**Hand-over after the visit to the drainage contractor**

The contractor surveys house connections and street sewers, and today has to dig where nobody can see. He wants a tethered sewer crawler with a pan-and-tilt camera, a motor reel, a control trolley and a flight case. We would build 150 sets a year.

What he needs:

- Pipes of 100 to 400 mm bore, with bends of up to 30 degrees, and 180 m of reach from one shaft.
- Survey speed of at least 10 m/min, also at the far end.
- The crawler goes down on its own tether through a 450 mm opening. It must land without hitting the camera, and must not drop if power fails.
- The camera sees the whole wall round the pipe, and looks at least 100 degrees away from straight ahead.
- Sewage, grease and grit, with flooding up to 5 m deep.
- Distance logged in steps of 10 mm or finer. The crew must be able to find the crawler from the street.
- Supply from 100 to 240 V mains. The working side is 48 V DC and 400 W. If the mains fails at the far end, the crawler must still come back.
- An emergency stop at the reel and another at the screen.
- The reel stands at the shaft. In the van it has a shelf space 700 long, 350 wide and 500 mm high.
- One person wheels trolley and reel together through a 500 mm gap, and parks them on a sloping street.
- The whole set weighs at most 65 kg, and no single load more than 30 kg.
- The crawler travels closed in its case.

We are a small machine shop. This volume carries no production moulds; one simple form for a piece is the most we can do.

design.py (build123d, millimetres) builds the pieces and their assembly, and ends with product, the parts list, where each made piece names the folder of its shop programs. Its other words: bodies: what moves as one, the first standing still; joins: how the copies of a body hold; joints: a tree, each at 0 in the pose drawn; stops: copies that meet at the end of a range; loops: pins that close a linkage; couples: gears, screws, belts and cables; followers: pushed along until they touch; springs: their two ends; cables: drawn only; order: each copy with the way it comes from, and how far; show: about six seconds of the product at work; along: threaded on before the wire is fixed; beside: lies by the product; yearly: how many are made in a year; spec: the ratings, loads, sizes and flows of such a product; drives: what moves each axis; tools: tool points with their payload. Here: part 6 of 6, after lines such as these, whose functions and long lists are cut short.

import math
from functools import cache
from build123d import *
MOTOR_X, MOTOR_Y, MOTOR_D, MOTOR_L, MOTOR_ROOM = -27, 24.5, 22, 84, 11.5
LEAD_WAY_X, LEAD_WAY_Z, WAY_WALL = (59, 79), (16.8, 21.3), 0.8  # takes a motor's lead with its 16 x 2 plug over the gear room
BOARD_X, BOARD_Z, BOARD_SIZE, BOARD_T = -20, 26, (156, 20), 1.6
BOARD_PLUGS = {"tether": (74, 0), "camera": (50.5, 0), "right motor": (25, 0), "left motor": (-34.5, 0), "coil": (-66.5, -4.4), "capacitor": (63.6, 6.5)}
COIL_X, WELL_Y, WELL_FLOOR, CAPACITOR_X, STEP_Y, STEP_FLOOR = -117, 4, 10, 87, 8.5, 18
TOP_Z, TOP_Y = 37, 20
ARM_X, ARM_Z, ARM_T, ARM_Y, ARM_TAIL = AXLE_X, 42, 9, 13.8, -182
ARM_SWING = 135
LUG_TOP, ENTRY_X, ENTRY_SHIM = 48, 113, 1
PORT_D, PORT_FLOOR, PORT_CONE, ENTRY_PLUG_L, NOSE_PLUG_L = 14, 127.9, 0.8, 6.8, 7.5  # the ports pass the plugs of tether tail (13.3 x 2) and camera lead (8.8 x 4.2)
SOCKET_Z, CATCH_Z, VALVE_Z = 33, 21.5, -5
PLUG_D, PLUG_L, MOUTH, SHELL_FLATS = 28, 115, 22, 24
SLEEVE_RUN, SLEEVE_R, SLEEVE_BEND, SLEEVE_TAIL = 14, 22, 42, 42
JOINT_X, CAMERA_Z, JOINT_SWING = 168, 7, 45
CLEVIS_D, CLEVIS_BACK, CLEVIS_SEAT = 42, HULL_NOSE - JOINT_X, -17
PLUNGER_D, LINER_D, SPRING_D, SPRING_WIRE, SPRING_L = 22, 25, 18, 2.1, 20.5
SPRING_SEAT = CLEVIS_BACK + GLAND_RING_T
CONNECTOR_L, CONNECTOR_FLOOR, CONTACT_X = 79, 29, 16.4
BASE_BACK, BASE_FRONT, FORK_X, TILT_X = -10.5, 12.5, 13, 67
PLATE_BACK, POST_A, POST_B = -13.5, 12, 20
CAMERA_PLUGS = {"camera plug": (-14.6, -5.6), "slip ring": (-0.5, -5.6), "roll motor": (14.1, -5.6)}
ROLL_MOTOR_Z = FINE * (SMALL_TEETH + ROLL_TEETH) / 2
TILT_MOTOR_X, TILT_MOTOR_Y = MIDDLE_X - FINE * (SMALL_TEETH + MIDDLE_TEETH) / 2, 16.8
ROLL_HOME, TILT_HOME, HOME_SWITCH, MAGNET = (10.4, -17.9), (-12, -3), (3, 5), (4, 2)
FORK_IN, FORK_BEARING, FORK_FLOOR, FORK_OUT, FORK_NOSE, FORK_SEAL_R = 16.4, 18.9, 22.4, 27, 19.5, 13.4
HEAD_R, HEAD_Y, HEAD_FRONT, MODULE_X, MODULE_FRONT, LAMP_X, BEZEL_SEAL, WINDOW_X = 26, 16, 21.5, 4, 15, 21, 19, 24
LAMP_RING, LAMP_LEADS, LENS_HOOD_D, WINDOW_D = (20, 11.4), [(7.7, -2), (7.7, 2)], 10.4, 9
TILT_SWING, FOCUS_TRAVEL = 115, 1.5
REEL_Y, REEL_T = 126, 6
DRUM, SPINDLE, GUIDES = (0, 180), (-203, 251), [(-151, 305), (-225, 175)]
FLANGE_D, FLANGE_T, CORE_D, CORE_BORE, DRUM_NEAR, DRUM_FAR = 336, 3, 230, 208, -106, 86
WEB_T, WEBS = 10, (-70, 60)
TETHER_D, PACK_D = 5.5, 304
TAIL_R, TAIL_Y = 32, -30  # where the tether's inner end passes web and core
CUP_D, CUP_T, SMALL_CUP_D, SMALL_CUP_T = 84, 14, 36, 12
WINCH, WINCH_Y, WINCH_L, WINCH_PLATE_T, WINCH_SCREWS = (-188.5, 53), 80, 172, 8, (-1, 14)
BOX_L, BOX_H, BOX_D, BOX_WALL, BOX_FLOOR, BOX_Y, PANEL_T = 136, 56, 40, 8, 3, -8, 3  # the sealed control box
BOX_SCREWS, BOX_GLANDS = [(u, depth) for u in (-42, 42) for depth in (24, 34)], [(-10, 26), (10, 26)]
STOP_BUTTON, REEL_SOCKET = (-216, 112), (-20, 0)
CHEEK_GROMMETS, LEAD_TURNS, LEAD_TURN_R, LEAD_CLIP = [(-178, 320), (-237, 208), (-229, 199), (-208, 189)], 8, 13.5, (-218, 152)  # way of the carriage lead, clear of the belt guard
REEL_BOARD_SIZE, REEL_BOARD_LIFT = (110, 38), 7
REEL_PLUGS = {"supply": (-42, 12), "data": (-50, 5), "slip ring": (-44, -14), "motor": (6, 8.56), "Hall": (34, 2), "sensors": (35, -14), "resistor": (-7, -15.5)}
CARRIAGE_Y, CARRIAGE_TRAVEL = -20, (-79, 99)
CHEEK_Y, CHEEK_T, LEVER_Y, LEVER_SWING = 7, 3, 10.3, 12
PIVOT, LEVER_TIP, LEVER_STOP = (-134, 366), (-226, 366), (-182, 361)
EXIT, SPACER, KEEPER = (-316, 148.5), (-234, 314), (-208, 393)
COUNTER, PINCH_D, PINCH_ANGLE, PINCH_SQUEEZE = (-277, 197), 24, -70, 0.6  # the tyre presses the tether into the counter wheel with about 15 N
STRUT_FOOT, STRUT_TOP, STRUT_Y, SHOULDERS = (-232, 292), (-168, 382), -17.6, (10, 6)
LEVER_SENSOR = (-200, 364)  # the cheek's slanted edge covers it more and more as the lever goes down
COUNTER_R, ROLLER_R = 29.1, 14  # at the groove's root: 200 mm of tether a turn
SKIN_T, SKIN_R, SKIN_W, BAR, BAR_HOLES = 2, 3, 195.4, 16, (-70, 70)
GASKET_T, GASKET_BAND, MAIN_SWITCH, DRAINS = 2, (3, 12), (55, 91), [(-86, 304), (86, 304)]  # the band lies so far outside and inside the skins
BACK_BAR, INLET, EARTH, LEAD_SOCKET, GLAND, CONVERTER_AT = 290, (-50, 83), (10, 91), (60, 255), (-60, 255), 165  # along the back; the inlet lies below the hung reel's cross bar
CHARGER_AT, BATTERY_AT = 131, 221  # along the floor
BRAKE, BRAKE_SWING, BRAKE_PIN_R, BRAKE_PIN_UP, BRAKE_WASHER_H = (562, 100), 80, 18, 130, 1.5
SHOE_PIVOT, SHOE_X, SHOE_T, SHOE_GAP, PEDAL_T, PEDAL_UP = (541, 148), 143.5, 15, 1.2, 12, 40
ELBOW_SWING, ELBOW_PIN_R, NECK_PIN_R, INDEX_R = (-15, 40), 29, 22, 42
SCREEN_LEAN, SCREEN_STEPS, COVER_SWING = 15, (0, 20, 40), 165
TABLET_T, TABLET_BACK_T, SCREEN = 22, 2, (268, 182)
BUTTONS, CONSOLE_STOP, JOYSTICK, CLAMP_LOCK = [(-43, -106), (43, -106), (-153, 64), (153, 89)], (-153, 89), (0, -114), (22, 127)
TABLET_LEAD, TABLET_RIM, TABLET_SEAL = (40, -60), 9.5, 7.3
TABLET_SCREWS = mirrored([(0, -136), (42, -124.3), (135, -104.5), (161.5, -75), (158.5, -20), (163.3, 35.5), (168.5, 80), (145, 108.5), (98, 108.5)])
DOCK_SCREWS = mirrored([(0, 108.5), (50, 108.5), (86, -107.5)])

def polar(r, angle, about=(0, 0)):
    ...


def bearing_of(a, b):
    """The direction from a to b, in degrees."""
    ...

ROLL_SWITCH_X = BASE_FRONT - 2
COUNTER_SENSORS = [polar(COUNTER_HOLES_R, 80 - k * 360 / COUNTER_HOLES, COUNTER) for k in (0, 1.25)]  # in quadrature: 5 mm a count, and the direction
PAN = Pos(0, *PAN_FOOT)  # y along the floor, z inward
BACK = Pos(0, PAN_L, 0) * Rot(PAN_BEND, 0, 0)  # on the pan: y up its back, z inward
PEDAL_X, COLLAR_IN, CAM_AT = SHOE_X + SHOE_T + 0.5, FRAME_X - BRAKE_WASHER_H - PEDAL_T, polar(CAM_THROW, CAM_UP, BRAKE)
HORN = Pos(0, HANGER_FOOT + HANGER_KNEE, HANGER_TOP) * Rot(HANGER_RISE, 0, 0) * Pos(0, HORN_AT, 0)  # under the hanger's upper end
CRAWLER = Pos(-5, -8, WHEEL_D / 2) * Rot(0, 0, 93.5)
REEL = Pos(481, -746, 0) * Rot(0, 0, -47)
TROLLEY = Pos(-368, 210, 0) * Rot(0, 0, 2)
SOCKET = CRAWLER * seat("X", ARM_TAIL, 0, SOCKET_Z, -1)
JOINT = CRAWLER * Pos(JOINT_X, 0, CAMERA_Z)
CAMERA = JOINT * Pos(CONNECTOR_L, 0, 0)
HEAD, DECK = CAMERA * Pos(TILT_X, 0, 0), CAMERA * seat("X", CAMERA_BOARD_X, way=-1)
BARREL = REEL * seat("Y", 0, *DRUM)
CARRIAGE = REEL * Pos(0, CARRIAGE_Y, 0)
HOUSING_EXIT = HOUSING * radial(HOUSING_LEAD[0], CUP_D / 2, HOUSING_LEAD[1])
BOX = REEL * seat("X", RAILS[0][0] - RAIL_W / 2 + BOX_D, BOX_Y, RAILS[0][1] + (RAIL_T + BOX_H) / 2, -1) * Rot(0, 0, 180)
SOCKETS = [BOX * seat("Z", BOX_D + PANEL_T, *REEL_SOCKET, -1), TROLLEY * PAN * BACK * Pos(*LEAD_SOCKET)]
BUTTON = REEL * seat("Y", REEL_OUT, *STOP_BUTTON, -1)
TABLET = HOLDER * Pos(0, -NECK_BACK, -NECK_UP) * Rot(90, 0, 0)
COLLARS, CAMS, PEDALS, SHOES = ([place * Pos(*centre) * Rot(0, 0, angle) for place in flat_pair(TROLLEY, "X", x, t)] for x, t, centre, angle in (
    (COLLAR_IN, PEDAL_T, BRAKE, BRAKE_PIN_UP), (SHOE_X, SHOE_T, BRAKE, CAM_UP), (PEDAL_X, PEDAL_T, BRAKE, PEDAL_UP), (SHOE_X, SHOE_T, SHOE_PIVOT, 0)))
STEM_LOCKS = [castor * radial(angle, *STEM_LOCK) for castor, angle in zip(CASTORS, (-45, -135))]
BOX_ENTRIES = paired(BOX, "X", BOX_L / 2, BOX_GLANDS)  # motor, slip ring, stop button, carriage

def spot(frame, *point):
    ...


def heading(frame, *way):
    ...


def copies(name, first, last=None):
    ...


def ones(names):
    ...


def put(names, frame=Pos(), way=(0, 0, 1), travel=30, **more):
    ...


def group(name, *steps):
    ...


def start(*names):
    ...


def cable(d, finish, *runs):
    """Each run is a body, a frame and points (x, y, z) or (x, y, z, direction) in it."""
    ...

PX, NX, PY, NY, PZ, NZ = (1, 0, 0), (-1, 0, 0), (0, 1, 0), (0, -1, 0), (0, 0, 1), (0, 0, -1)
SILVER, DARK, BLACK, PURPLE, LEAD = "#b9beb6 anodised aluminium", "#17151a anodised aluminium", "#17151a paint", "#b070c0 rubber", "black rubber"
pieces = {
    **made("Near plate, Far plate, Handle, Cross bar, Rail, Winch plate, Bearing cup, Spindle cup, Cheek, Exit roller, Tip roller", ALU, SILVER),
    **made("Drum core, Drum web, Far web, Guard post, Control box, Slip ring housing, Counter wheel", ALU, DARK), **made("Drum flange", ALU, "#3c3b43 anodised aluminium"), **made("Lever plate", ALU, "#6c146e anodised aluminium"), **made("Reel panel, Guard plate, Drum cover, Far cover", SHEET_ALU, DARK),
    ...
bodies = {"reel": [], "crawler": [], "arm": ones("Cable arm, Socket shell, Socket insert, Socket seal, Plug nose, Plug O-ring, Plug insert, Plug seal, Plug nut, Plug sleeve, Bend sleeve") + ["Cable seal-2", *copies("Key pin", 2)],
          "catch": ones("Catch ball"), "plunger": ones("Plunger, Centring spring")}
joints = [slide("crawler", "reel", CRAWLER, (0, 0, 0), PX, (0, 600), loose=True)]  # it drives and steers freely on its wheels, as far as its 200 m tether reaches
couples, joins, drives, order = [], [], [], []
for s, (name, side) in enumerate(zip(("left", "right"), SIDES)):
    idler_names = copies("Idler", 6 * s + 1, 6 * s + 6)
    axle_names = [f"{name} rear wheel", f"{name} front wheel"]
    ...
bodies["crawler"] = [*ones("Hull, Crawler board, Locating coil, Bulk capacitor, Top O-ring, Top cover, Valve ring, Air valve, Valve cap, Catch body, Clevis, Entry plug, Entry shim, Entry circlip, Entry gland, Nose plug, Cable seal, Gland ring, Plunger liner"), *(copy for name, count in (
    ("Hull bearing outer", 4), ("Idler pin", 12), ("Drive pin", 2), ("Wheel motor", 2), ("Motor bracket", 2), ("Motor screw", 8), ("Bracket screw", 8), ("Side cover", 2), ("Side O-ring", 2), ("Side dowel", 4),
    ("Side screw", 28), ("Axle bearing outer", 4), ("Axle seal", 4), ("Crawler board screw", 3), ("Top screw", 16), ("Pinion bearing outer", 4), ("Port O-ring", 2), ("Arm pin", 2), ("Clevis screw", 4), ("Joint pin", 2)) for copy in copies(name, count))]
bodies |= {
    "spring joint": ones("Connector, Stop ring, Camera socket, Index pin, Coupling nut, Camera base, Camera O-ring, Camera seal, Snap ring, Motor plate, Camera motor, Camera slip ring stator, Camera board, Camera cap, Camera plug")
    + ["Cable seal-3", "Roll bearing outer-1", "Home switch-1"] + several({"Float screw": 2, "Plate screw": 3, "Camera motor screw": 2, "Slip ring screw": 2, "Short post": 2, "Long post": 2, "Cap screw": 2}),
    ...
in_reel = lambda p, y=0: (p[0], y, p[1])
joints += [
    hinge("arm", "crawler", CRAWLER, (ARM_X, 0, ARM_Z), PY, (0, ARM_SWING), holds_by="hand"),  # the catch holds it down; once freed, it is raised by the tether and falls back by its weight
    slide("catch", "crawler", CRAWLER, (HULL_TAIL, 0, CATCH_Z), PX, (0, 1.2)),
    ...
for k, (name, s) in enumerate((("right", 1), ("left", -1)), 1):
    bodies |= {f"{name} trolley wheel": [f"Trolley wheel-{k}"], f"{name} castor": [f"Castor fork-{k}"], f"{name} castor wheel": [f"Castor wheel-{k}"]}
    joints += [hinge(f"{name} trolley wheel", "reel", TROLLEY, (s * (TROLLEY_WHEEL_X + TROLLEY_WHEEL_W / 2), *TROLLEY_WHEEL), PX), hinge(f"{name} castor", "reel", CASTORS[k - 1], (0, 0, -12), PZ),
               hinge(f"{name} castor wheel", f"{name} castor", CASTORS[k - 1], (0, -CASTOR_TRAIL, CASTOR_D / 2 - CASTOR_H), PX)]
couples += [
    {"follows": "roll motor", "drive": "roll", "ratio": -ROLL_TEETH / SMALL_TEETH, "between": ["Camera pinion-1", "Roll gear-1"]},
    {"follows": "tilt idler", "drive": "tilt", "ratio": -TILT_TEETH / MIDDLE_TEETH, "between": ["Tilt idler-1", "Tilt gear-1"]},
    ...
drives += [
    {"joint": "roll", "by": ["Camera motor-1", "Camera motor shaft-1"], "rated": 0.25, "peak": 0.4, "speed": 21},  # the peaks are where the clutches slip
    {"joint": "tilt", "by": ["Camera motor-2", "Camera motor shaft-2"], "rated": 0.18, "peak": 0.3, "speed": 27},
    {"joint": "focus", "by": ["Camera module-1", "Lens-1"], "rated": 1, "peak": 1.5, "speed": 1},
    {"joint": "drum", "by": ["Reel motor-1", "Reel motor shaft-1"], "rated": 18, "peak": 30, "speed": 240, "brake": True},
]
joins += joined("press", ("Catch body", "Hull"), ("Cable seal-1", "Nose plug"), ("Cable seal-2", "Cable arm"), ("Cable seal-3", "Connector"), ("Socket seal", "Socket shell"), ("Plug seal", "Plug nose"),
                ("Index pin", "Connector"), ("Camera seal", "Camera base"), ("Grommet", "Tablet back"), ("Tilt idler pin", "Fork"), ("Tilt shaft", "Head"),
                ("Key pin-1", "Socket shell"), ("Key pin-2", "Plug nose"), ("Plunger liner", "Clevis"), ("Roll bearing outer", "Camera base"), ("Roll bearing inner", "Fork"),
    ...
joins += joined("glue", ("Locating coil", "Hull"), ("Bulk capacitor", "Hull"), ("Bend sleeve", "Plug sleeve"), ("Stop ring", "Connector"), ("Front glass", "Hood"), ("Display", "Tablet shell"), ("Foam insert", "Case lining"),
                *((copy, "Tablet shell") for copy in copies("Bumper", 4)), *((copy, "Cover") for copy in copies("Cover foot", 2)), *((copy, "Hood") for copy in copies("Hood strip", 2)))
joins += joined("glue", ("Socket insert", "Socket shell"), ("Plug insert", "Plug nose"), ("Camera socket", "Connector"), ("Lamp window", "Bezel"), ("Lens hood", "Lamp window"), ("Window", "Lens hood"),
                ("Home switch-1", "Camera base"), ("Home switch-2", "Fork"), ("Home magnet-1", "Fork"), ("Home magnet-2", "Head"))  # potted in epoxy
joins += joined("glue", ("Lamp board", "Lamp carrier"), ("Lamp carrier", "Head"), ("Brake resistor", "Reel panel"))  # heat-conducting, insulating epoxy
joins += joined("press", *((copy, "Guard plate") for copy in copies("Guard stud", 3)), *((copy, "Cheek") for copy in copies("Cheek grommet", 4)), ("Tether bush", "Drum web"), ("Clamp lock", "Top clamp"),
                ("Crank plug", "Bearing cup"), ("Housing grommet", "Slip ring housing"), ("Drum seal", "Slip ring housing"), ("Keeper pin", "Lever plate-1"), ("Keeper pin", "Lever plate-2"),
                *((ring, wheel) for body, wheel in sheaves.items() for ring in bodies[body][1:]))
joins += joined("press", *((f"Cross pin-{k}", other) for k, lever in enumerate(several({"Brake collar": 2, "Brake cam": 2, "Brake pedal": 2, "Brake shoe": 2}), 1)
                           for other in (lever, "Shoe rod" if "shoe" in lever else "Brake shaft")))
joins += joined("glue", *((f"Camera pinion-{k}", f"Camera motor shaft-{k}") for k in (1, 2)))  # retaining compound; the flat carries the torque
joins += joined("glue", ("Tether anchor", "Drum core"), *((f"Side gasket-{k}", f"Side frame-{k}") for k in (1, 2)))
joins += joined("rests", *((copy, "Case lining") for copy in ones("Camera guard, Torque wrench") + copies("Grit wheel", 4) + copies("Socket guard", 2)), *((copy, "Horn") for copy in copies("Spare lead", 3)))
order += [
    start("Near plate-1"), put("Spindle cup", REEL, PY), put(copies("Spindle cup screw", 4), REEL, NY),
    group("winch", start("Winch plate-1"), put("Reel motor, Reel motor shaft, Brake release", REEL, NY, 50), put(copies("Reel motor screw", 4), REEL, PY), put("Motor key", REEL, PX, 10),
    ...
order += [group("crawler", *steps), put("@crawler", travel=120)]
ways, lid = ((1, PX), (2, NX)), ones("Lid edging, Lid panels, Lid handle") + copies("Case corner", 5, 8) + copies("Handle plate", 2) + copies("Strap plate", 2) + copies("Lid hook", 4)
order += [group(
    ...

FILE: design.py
    put("@pan", TROLLEY, PX), put("@hood", TROLLEY, PX), put("Front bar, Beam", TROLLEY, PX, 220), put("Hanger clamp", TROLLEY, PX, 130), put("Hanger set screw", TROLLEY, PY),
    put(copies("Frame screw", 7, 12) + ["Beam end-2"], TROLLEY, NX), put(["Beam screw-2"], TROLLEY, NX, 60),
    put(["Brake washer-2"], TROLLEY, PX), group("brake", start("Brake shaft-1"), *(step for k, out in ways for step in (
        put([f"Brake collar-{k}"], TROLLEY, out, 90), put([f"Brake pin-{k}"], TROLLEY, out), put([f"Cross pin-{k}"], COLLARS[k - 1], PY))), put(["Brake washer-1"], TROLLEY, PX, 90)), put("@brake", TROLLEY, PX, 90),
    group("right frame", start("Side frame-1"), put(["Outrigger-1"], TROLLEY, PX), put(copies("Outrigger screw", 2), TROLLEY, NX), put("Side gasket", TROLLEY, NX)), put("@right frame", TROLLEY, PX, 80),
    put(copies("Frame screw", 6) + ["Beam end-1"], TROLLEY, PX), put(["Beam screw-1"], TROLLEY, PX, 60), put("Trolley axle, Shoe rod", TROLLEY, PX, 320),
    *(step for k, out in ways for step in (
        put([f"Brake cam-{k}", f"Shoe spacer-{k}"], TROLLEY, out, 70), put([f"Cross pin-{k + 2}"], CAMS[k - 1], PY), put([f"Brake shoe-{k}"], TROLLEY, out), put([f"Cross pin-{k + 6}"], SHOES[k - 1], PX),
        put([f"Brake pedal-{k}"], TROLLEY, out), put([f"Cross pin-{k + 4}"], PEDALS[k - 1], NY), put([f"Wheel spacer-{k}"], TROLLEY, out, 100), put([f"Trolley wheel-{k}"], TROLLEY, out, 70),
        put([f"Axle washer-{k}"], TROLLEY, out), put([f"Axle screw-{k}"], TROLLEY, out), put([f"Castor {part}-{k}" for part in ("stem", "fork", "wheel")], way=NZ), put([f"Stem screw-{k}"], STEM_LOCKS[k - 1]))),
    group("screen", start("Holder-1"), put(copies("Holder cheek", 2), TABLET, NZ), put(copies("Holder screw", 4), TABLET, PZ),
          group("tablet", start("Tablet shell-1"), put("Display", TABLET, NZ), put(copies("Button", 4) + ones("Console stop, Joystick"), TABLET, PZ), put(copies("Button nut", 6) + ["Tablet O-ring-1"], TABLET, NZ), put("Tablet back", TABLET, NZ),
                put(copies("Tablet screw", len(TABLET_SCREWS)) + ["Grommet-1"], TABLET, NZ), put(copies("Bumper", 4), TABLET, PZ)),
          put("@tablet", TABLET, PZ), put("Top clamp", TABLET, PZ), put("Clamp lock", TABLET, PZ), put(copies("Dock screw", len(DOCK_SCREWS)) + copies("Clamp screw", 2), TABLET, NZ, 14), put("Pivot bar", TROLLEY, PX, 230),
          *(step for k, out in ways for step in (put([f"Screen arm-{k}"], TROLLEY, out, 100), put([f"Neck pin-{k}", f"Friction disc-{k}"], TROLLEY, out, 40), put([f"Cover arm-{k}"], TROLLEY, out),
                                                    put([f"Pivot washer-{k + 2}"], TROLLEY, out))),
          put(["Lock nut-2"], TROLLEY, PX), put("Wing nut", TROLLEY, NX), put("Index plunger body, Index plunger pin", TROLLEY, PX),
          put("Cover", TROLLEY, NY, 20), put(copies("Cover screw", 4) + copies("Cover rivet", 4) + copies("Cover foot", 2), TROLLEY, NY, 20)),
    put("@screen", travel=90), put(copies("Friction washer", 2), TROLLEY, NY, 60), *(put([f"Elbow pin-{k}"], TROLLEY, out) for k, out in ways),
    put("Carriage bolt", TROLLEY, PX, 52), put("Elbow bolt", TROLLEY, PX, 40), put("Clamp disc", TROLLEY, NX, 45), put("Pivot washer", TROLLEY, NX), put(["Pivot washer-2", "Lock nut-1"], TROLLEY, NX), put("Clamping lever", TROLLEY, NX),
    put("Hanger", travel=20), put("Hanger screw", travel=20), put("Horn", TROLLEY * HORN, NZ), put("Horn screw", TROLLEY * HORN, PZ), put(["Lead plug-2"], TROLLEY * PAN * BACK, NZ),
    put("Spare lead, Spare plug", TROLLEY, NX, 100), put(["Spare lead-2"], TROLLEY, PX, 140), put(["Spare lead-3"], TROLLEY, PX, 100)), put("@trolley", travel=100),
    put(ones("Case tray, Case lining, Case strap, Side strap") + copies("Case corner", 4) + copies("Lid catch", 4), travel=80), put(lid, travel=160),
    put("Foam insert", travel=60), put(ones("Torque wrench") + copies("Grit wheel", 4) + copies("Socket guard", 2), travel=40),
    group("camera guard", start("Camera guard-1"), put("Guard O-ring", way=NZ)), put("@camera guard", travel=40),
]

# Supply and signals but for the purple lead and tether:
#   mains 100 to 240 V, 300 W: cord with a 30 mA residual-current breaker > capped inlet > fused mains supply (24 V, 12.5 A) > power unit, which charges the battery (16.5 V, 7.5 Ah)
#   earth: inlet > its own stud on the pan > bars, hood and frames by their screws, whose seats and threads are masked in anodising; mains supply and power unit give their heat to the pan
#   battery: two cores of 4 mm2 > 40 A relay in the power unit, whose coil (0.2 A) the main switch works; at 13 V the rated load draws 22 A and the peak 30 A. On mains the battery gives what the peak asks over 300 W
#   48 V, 8.3 A: power unit > contactor > 8 A fuse > lead socket > purple lead > reel socket > emergency stop > reel board; the rated loads sum to 5.1 A and the peaks to 6.9
#   stops: the console's opens the contactor by two cores of the tablet's lead, the reel's breaks the 48 V itself; either cuts every drive and lets the drum's brake close
#   reel motor (48 V, 2.6 A, limited to 4.35 A, Hall sensors) and its brake (0.13 A): bridge with gate drivers, and switch, on the reel board; a blocking switch keeps the power of lowering off the supply, and above 53 V a chopper puts it into the brake resistor
#   without power: a 500 mm ratchet winds the drum by the hexagon in its shaft, against the closed brake; the brake's release is only for a crawler that lies in the pipe
#   two counter sensors and the analogue lever sensor (12 V): inputs of the reel board, by the five-core coiled carriage lead; the drum takes the crawler's speed from the bus, and the lever trims it
#   48 V, 2.3 A, bus and balanced video: reel board > fuse > drum slip ring > tether > plug > cable in the arm > crawler board
#   the tether's 4.8 ohms pass 120 W at most; the full load of 85 W leaves the crawler 37 V and lifts its ground 5.5 V, where the bus bears 15
#   wheel motors (24 V, 1.5 A each, limited to 2.25 A, Hall sensors) and locating coil: drivers on the crawler board, which slows them below 36 V and also holds the slope sensor
#   12 V, 0.6 A: converter on the crawler board > spring joint > camera plug > camera board (5 V, pressure sensor)
#   roll motor, encoder and home switch: camera board; tilt motor, encoder and home switch, camera module, focus and lamps (28 V, 0.1 A): through the capsule slip ring
#   tablet (19 V, 1 A): power unit > gland > lead up the screen arm; joystick and buttons: inputs of its computer
# Air, 1 bar: valve > gear rooms > bay > between the cores of the camera lead > vented socket > camera; that lead is drawn solid
WHEEL_LINE, ROLLER_LINE = COUNTER_R + TETHER_D / 2, ROLLER_R + TETHER_D / 2
SLEEVE_END = SOCKET * Pos(-SLEEVE_R, 0, PLUG_L + SLEEVE_RUN - 8) * Rot(0, -SLEEVE_BEND, 0) * Pos(SLEEVE_R, 0, 0)
into_bay = lambda plug, way=1: (BOARD_X + BOARD_PLUGS[plug][0] + 3.5 * way, BOARD_PLUGS[plug][1], BOARD_Z + BOARD_T + 1.7, (-way, 0, 0))
onto_board = lambda plug, height, along=0: (REEL_PLUGS[plug][0] + along, REEL_PLUGS[plug][1], REEL_BOARD_LIFT + BOARD_T + height, NZ)
into_box = lambda k: ("reel", BOX_ENTRIES[k], (0, 0, 19, NZ), (0, 0, -BOX_WALL, NZ))
through_cheek = lambda k, way: [(*in_reel(CHEEK_GROMMETS[k], CHEEK_Y + CHEEK_T / 2 + run * way[1]), way) for run in (-2.5, 2.5)]
from_socket = lambda v: (REEL_SOCKET[0], v, BOX_D + PANEL_T - 14, NZ)
SPLICE = (-207, -3.5, 199, NZ)  # where the sensors' leads join the carriage lead
TURN_START = CARRIAGE_Y + CHEEK_Y + CHEEK_T + 9
TURN_STEP = (REEL_Y - 2.5 - TURN_START) / LEAD_TURNS
lead_turns = [(*in_reel(polar(LEAD_TURN_R, -90 * k, GUIDES[1]), TURN_START + k * TURN_STEP / 4), in_reel(polar(2 * math.pi * LEAD_TURN_R, -90 * k - 90), TURN_STEP)) for k in range(1, 4 * LEAD_TURNS + 1)]
round_wheel = lambda centre, r, angle, way=1: (*in_reel(polar(r, angle, centre)), in_reel(polar(way, angle + 90)))
cables = [
    cable(TETHER_D, PURPLE, ("reel", CARRIAGE, round_wheel(DRUM, PACK_D / 2 + TETHER_D / 2, 72)), ("carriage", CARRIAGE, round_wheel(PIVOT, WHEEL_LINE, 62), round_wheel(PIVOT, WHEEL_LINE, 99)),
          ("lever", CARRIAGE, round_wheel(LEVER_TIP, ROLLER_LINE, 99), round_wheel(LEVER_TIP, ROLLER_LINE, 140), round_wheel(LEVER_TIP, ROLLER_LINE, 179)),
          ("carriage", CARRIAGE, *(round_wheel(COUNTER, WHEEL_LINE, a, -1) for a in (-1, -45, -90)), *(round_wheel(EXIT, ROLLER_LINE, a) for a in (90, 130)), (-362, -4, 128, (-1, -0.2, -0.9))),
          ("reel", Pos(), (168, -430, 76, (-1, 0.3, 0))), ("arm", SLEEVE_END, (0, 0, SLEEVE_TAIL, NZ), (0, 0, 0, NZ)), ("arm", SOCKET, (0, 0, PLUG_L + SLEEVE_RUN - 8, NZ), (0, 0, 16, NZ))),
    cable(5, PURPLE, ("reel", SOCKETS[1], (0, 0, -46, NZ)), ("reel", Pos(), (-246, 530, 385), (-165, 520, 270), (-190, 452, 110), (-172, 395, 12), (-70, 440, 3), (40, 420, 3), (97, 246, 3), (128, 80, 3),
                                                             (170, 8, 2.8), (260, -40, 2.8), (375, -110, 2.8), (420, -300, 30)), ("reel", SOCKETS[0], (0, 0, -46, PZ))),
    cable(3, LEAD, ("arm", CRAWLER, (ARM_TAIL, 0, SOCKET_Z, PX), (-166, 0, SOCKET_Z, PX), (-135, 0, ARM_Z, PX), (70, 0, ARM_Z, PX)),
          ("crawler", CRAWLER, (ENTRY_X - 10, 0, 47.5, PX), (ENTRY_X, 0, TOP_Z + 0.5, NZ), (ENTRY_X, 0, TOP_Z - ENTRY_PLUG_L - 10, NZ), (ENTRY_X - 9, -0.6, 11.8, NX), (95, -2.8, 20.5, (-0.5, -0.5, 1.5)),
           (CAPACITOR_X - 1, -6.8, 29, NX), (70, -3, 30, (-1, 0.4, 0)), into_bay("tether"))),
    cable(3, LEAD, ("crawler", CRAWLER, (*into_bay("camera")[:2], 30.6, PX), (BOARD_X + 68, 2, 32, PX), (70, 4.6, 28.5, (1, 0.15, -0.2)), (CAPACITOR_X, 6.8, 26.4, PX), (112, 6.8, 27, PX), (123.6, 1.6, 18, (0.1, -0.4, -1)),
                    (134, 0, CAMERA_Z, PX), (JOINT_X + CLEVIS_BACK + 8, 0, CAMERA_Z, PX)),
          ("spring joint", JOINT, (6, 0, 0, PX), (CONTACT_X, 0, 0, PX))),
    *(cable(2.4, LEAD, ("crawler", CRAWLER, (MOTOR_X + MOTOR_L, s * 18.6, -2, PX), (x, s * 18.9, 14, PZ), (x, s * 11, LEAD_WAY_Z[1] - 1.35, (0, -s, 0)),
                         (x - 3, s * 0.5, 22.5, (-0.4, -s, 0.6)), (x - 8, -s * 6.8, 29.5, (-1, -s * 0.7, 0.8)), (BOARD_X + 68, -s * 8.8, 32.4, NX),
                         (into_bay(plug)[0] + 16, -s * 8.6, 32, NX), into_bay(plug))) for s, x, plug in ((1, LEAD_WAY_X[0] + 9, "left motor"), (-1, LEAD_WAY_X[1] - 5, "right motor"))),
    *(cable(1, LEAD, ("crawler", CRAWLER, (CAPACITOR_X, 5 * k - 2.5, STEP_FLOOR + 12.5, (-1, 0, 1)), (76, 4 + 1.2 * k, 33, (-1, 0.2, 0)), (58, 5.4 + 1.2 * k, 30.6, NX),
                       (BOARD_X + BOARD_PLUGS["capacitor"][0] + 4.2 * k, BOARD_PLUGS["capacitor"][1], BOARD_Z + BOARD_T, (-1, 0, -1.5)))) for k in (0, 1)),
    cable(1.5, LEAD, ("crawler", CRAWLER, (COIL_X + 12, -3, 30, PX), into_bay("coil", -1))),
    *(cable(1.5, LEAD, ("spring joint", DECK, *way, (*CAMERA_PLUGS[plug], BOARD_T + 3, NZ))) for plug, way in (
        ("camera plug", [(0, 0, BOARD_T + POST_B - 1.5, NZ)]), ("roll motor", [(6, -ROLL_MOTOR_Z, 15.5, PX)]), ("slip ring", [(-2, -3, 3.5 - POST_A, (-0.5, -0.7, 1)), (-9, -12, 2, PZ), (-4, -8.8, 11, (1, 0.64, 0))]))),
    cable(1.2, LEAD, ("roll", CAMERA, (8.6, 0, -1.5, PX), (18, 0, -2, PX), (23.5, -5.5, -2, NY), (23.5, -16.5, -2, NY), (TILT_MOTOR_X - 3, -20.5, -2, PX), (TILT_MOTOR_X + 1.5, -15.3, -2, PY))),
    *(cable(1.2, LEAD, ("roll", CAMERA, (8.6, 0, 1.3 + z, PX), (18, 0, 1.3 + z, PX), (23.5, -5.5, 1.3 + z, NY), (23.5, -19, 1.3 + z, NY), (TILT_MOTOR_X - 1.5, -25, 1.3 + z, PX), (TILT_X - 5, -25, z, PX), (TILT_X, -20, z, PY)),
            ("tilt", HEAD, (0, -9, z, PY), (MODULE_X, -4, z, PX))) for z in (-0.65, 0.65)),
    *(cable(0.8, LEAD, ("tilt", HEAD, (MODULE_X + 2, y + 1.4, z, PX), (MODULE_FRONT, y + 0.7, z, PX), (LAMP_X, y, z, PX))) for y, z in LAMP_LEADS),
    cable(1, LEAD, ("spring joint", CAMERA, (ROLL_SWITCH_X - HOME_SWITCH[1], *ROLL_HOME, NX), (PLATE_BACK, *ROLL_HOME, NX)),
          ("spring joint", DECK, (17.4, 17.4, 0, PZ), (12, 6, 11, NY), (*CAMERA_PLUGS["roll motor"], BOARD_T + 3, NZ))),
    cable(1, LEAD, ("roll", CAMERA, (8.6, 1.5, -0.5, PX), (18, 1.5, -0.6, PX), (24.4, -5.5, -0.6, NY), (24.4, -19, -0.6, NY), (TILT_MOTOR_X - 1.5, -25.6, -1, PX)),
          ("roll", HEAD, (TILT_HOME[0] - 3.2, -25.6, TILT_HOME[1], PX), (TILT_HOME[0], -FORK_FLOOR, TILT_HOME[1], PY))),
    cable(TETHER_D, PURPLE, ("drum", BARREL, (18, 0, CUP_T - REEL_Y + 32, PX), (TAIL_R, 0, WEBS[0], PZ), (TAIL_R, 0, TAIL_Y - 22, PZ), (TAIL_R + 22, 0, TAIL_Y, PX), (CORE_D / 2, 0, TAIL_Y, PX))),
    cable(4, LEAD, ("reel", HOUSING_EXIT, (0, 0, -15, PZ), (0, 0, 2, PZ)), ("reel", REEL, (-40, -118, 120), (-70, -120, 76), (-130, -120, 96), (-200, -116, 130)), into_box(1), ("reel", BOX, (26, -2, 22, (-1, -0.6, 0)), (-22, -15, 27, NX), onto_board("slip ring", 6.5, 6))),
    cable(6, LEAD, ("reel", REEL, (WINCH[0] + 8, WINCH_Y - WINCH_L, WINCH[1] + 8, NY), (-181, -116, 88, (-0.3, -0.2, 1)), (-203, -118, 109, (-1, 0, 0.4))), into_box(0)),
    cable(3, LEAD, ("reel", BOX, (BOX_L / 2 - BOX_WALL, *BOX_GLANDS[0], NX), (8, REEL_PLUGS["motor"][1], 33, NX), onto_board("motor", 11.5))),
    cable(2.5, LEAD, ("reel", BOX, (BOX_L / 2 - BOX_WALL, *BOX_GLANDS[0], NX), onto_board("Hall", 6.5, 6))),
    cable(4, LEAD, ("reel", BUTTON, (0, 0, 34, PZ)), into_box(2), ("reel", BOX, (-46, 0, 33, (0.5, 1, 0)), onto_board("supply", 11.5))),
    cable(2.5, LEAD, ("reel", BOX, from_socket(-3), (-34, -10, 21, NX), (BOX_WALL - BOX_L / 2, *BOX_GLANDS[0], NX))),
    cable(2.5, LEAD, ("reel", BOX, from_socket(3), (-28, 7, 22, NX), (-43, 7, 22, NX), onto_board("data", 6.5))),
    cable(2, LEAD, ("reel", BOX, (10, -12, BOX_D - 2, NX), onto_board("resistor", 6.5, 1))),
    *(cable(2.5, LEAD, ("carriage", CARRIAGE, (*in_reel(sensor, CHEEK_Y + 22.2), PY), in_reel([(a + b) / 2 for a, b in zip(sensor, CHEEK_GROMMETS[k])], 41), (*in_reel(CHEEK_GROMMETS[k], 28), NY),
                         *through_cheek(k, NY), in_reel(polar(14, bearing_of(CHEEK_GROMMETS[k], (SPLICE[0], SPLICE[2] + 12)), CHEEK_GROMMETS[k]), -3), SPLICE)) for k, sensor in enumerate(COUNTER_SENSORS, 1)),
    cable(2.5, LEAD, ("lever", CARRIAGE, (*in_reel(LEVER_SENSOR, LEVER_Y + 22.2), PY), (-194, 42, 351)), ("carriage", CARRIAGE, (-181, 32, 326), *through_cheek(0, NY), (-178, -3.5, 310, NZ), (-183, -3.5, 248, NZ), SPLICE)),
    cable(3, LEAD, ("carriage", CARRIAGE, SPLICE, *through_cheek(3, PY), (*in_reel(polar(LEAD_TURN_R, 0, GUIDES[1]), TURN_START - CARRIAGE_Y), NZ)),
          ("reel", REEL, *lead_turns, *((LEAD_CLIP[0] + 7, REEL_Y - 2.5, LEAD_CLIP[1] + z, NZ) for z in (4, -4)), (-214, 108, 135, (-0.4, -1, -0.2))), into_box(3), ("reel", BOX, (-40, 16, 33, PX), (10, 14, 26, PX), onto_board("sensors", 6.5, 3))),
    cable(6, LEAD, ("reel", TROLLEY * PAN * BACK, (INLET[0], INLET[1] - 2, 24, PZ)), ("reel", TROLLEY * PAN, (-50, 225, 64, NY), (-50, 180, 66, NY), (-50, CHARGER_AT + 20, SKIN_T + 40, NZ))),
    cable(2.4, "#7aa520 rubber", ("reel", TROLLEY * PAN * BACK, (INLET[0], INLET[1] + 9, 24, PZ), (-36, INLET[1] + 7, 37, PX), (EARTH[0] - 18.3, EARTH[1], SKIN_T + 5.7, PX))),
    cable(5, LEAD, ("reel", TROLLEY * PAN, (-20, CHARGER_AT, SKIN_T + 40, PZ)), ("reel", TROLLEY * PAN * BACK, (-20, CONVERTER_AT, SKIN_T + 22, NZ))),
    *(cable(4.2, LEAD, ("reel", TROLLEY * PAN, (x, BATTERY_AT - 25, SKIN_T + 48, PZ)), ("reel", TROLLEY * PAN * BACK, (x, CONVERTER_AT - 15, SKIN_T + 22, NZ))) for x in (16, 24)),
    cable(4, LEAD, ("reel", TROLLEY * PAN * BACK, (50, CONVERTER_AT + 15, SKIN_T + 22, PZ), (55, 220, 52, PY), (*LEAD_SOCKET, 14, NZ))),
    cable(5, LEAD, ("reel", TROLLEY * PAN * BACK, (*MAIN_SWITCH, 24, PZ), (MAIN_SWITCH[0], 122, 46, PY), (MAIN_SWITCH[0], CONVERTER_AT - 18, SKIN_T + 22, NZ))),
    cable(4, LEAD, ("reel", TROLLEY * PAN * BACK, (GLAND[0], CONVERTER_AT + 35, 20, PY), (GLAND[0], GLAND[1] - 20, 26, PY), (*GLAND, 6, NZ), (*GLAND, -19, NZ)),
          ("reel", TROLLEY, (-66, 246, 385), (-76, 226, 445)), ("screen arm", TROLLEY, (-82, 184, 560), (-70, 168, 700)), ("screen", TABLET, (20, -40, -62), (*TABLET_LEAD, -28, PZ), (*TABLET_LEAD, -17, PZ))),
    *(cable(1.5, LEAD, ("screen", TABLET, (u, v + 6, -12, PY), (u, -5 - SCREEN[1] / 2, -12, PY))) for u, v in (*BUTTONS[:2], JOYSTICK)),
    *(cable(1.5, LEAD, ("screen", TABLET, (u - 6 * s, v, -12, (-s, 0, 0)), (s * (5 + SCREEN[0] / 2), v, -12, (-s, 0, 0)))) for u, v in (*BUTTONS[2:], CONSOLE_STOP) for s in [math.copysign(1, u)]),
]
tether_wheels = lambda run: {wheel: round(math.degrees(run / r)) for wheel, r in (
    ("guide wheel", WHEEL_LINE), ("tip roller", ROLLER_LINE), ("counter", WHEEL_LINE), ("pinch roller", PINCH_D / 2), ("exit roller", ROLLER_LINE))}

product = {
    "name": "Tethered sewer crawler with reel and control trolley",
    "yearly": 150,
    "pieces": pieces, "bodies": bodies, "joins": joins, "joints": joints, "couples": couples, "drives": drives, "cables": cables, "order": order,
    "stops": [{"joint": "arm", "at": ARM_SWING, "between": ["Cable arm-1", "Top cover-1"]}, {"joint": "lever", "at": LEVER_SWING, "between": ["Lever pin-2", "Cheek-1"]},
              *({"joint": "spring joint", "at": s * JOINT_SWING, "between": ["Stop ring-1", "Clevis-1"]} for s in (1, -1)),
              *({"joint": "screen arm", "at": a, "between": ["Elbow pin-1", "Side frame-1"]} for a in ELBOW_SWING), {"joint": "cover", "at": COVER_SWING, "between": ["Cover arm-1", "Neck pin-1"]},
              *({"joint": "brake", "at": a, "between": ["Brake pin-1", "Side frame-1"]} for a in (0, BRAKE_SWING))],
    "loops": [{"between": ["gas spring rod", "lever"], "at": spot(CARRIAGE, *in_reel(STRUT_TOP, STRUT_Y)), "axis": heading(REEL, *PY)},
              {"between": ["shoes", "brake"], "type": "slot", "at": spot(TROLLEY, SHOE_X + SHOE_T / 2, *CAM_AT), "axis": heading(TROLLEY, *PX), "along": [0, 0, 1]}],
    "followers": [{"joint": "plunger", "between": ["Plunger-1", "Connector-1"], "toward": -1}, {"joint": "catch", "between": ["Catch ball-1", "Cable arm-1"], "toward": -1}],
    "springs": [{"copy": "Centring spring-1", "from": ["crawler", spot(JOINT, SPRING_SEAT, 0, 0)], "to": ["plunger", spot(JOINT, SPRING_SEAT + SPRING_L, 0, 0)]}],
    "beside": lid,
    "tools": [{"on": "Window-1", "at": spot(HEAD, HEAD_R, 0, 0), "payload_kg": 0}],  # it carries nothing but its camera
    "show": [{"light": True, "seconds": 0.3},
             {"move": {"crawler": 300, "left rear wheel": 382, "right rear wheel": 382, "drum": 113, "lever": 6, **tether_wheels(300)}, "seconds": 2},
             {"move": {"tilt": 90, "focus": FOCUS_TRAVEL, "lever": 0}, "seconds": 0.8}, {"move": {"roll": 360}, "seconds": 1.6}, {"move": {"tilt": -60, "spring joint": 30, "cover": 80}, "seconds": 0.9},
             {"move": {"tilt": 0, "focus": 0, "spring joint": 0, "cover": 0, "crawler": 0, "left rear wheel": 0, "right rear wheel": 0, "drum": 0, **tether_wheels(0)}, "seconds": 1.8},
             {"move": {"arm": 65}, "seconds": 0.8}, {"move": {"arm": 0}, "seconds": 0.6}],
    "spec": {"grams": 54000,
             "volts": 48, "watts": 400},
}
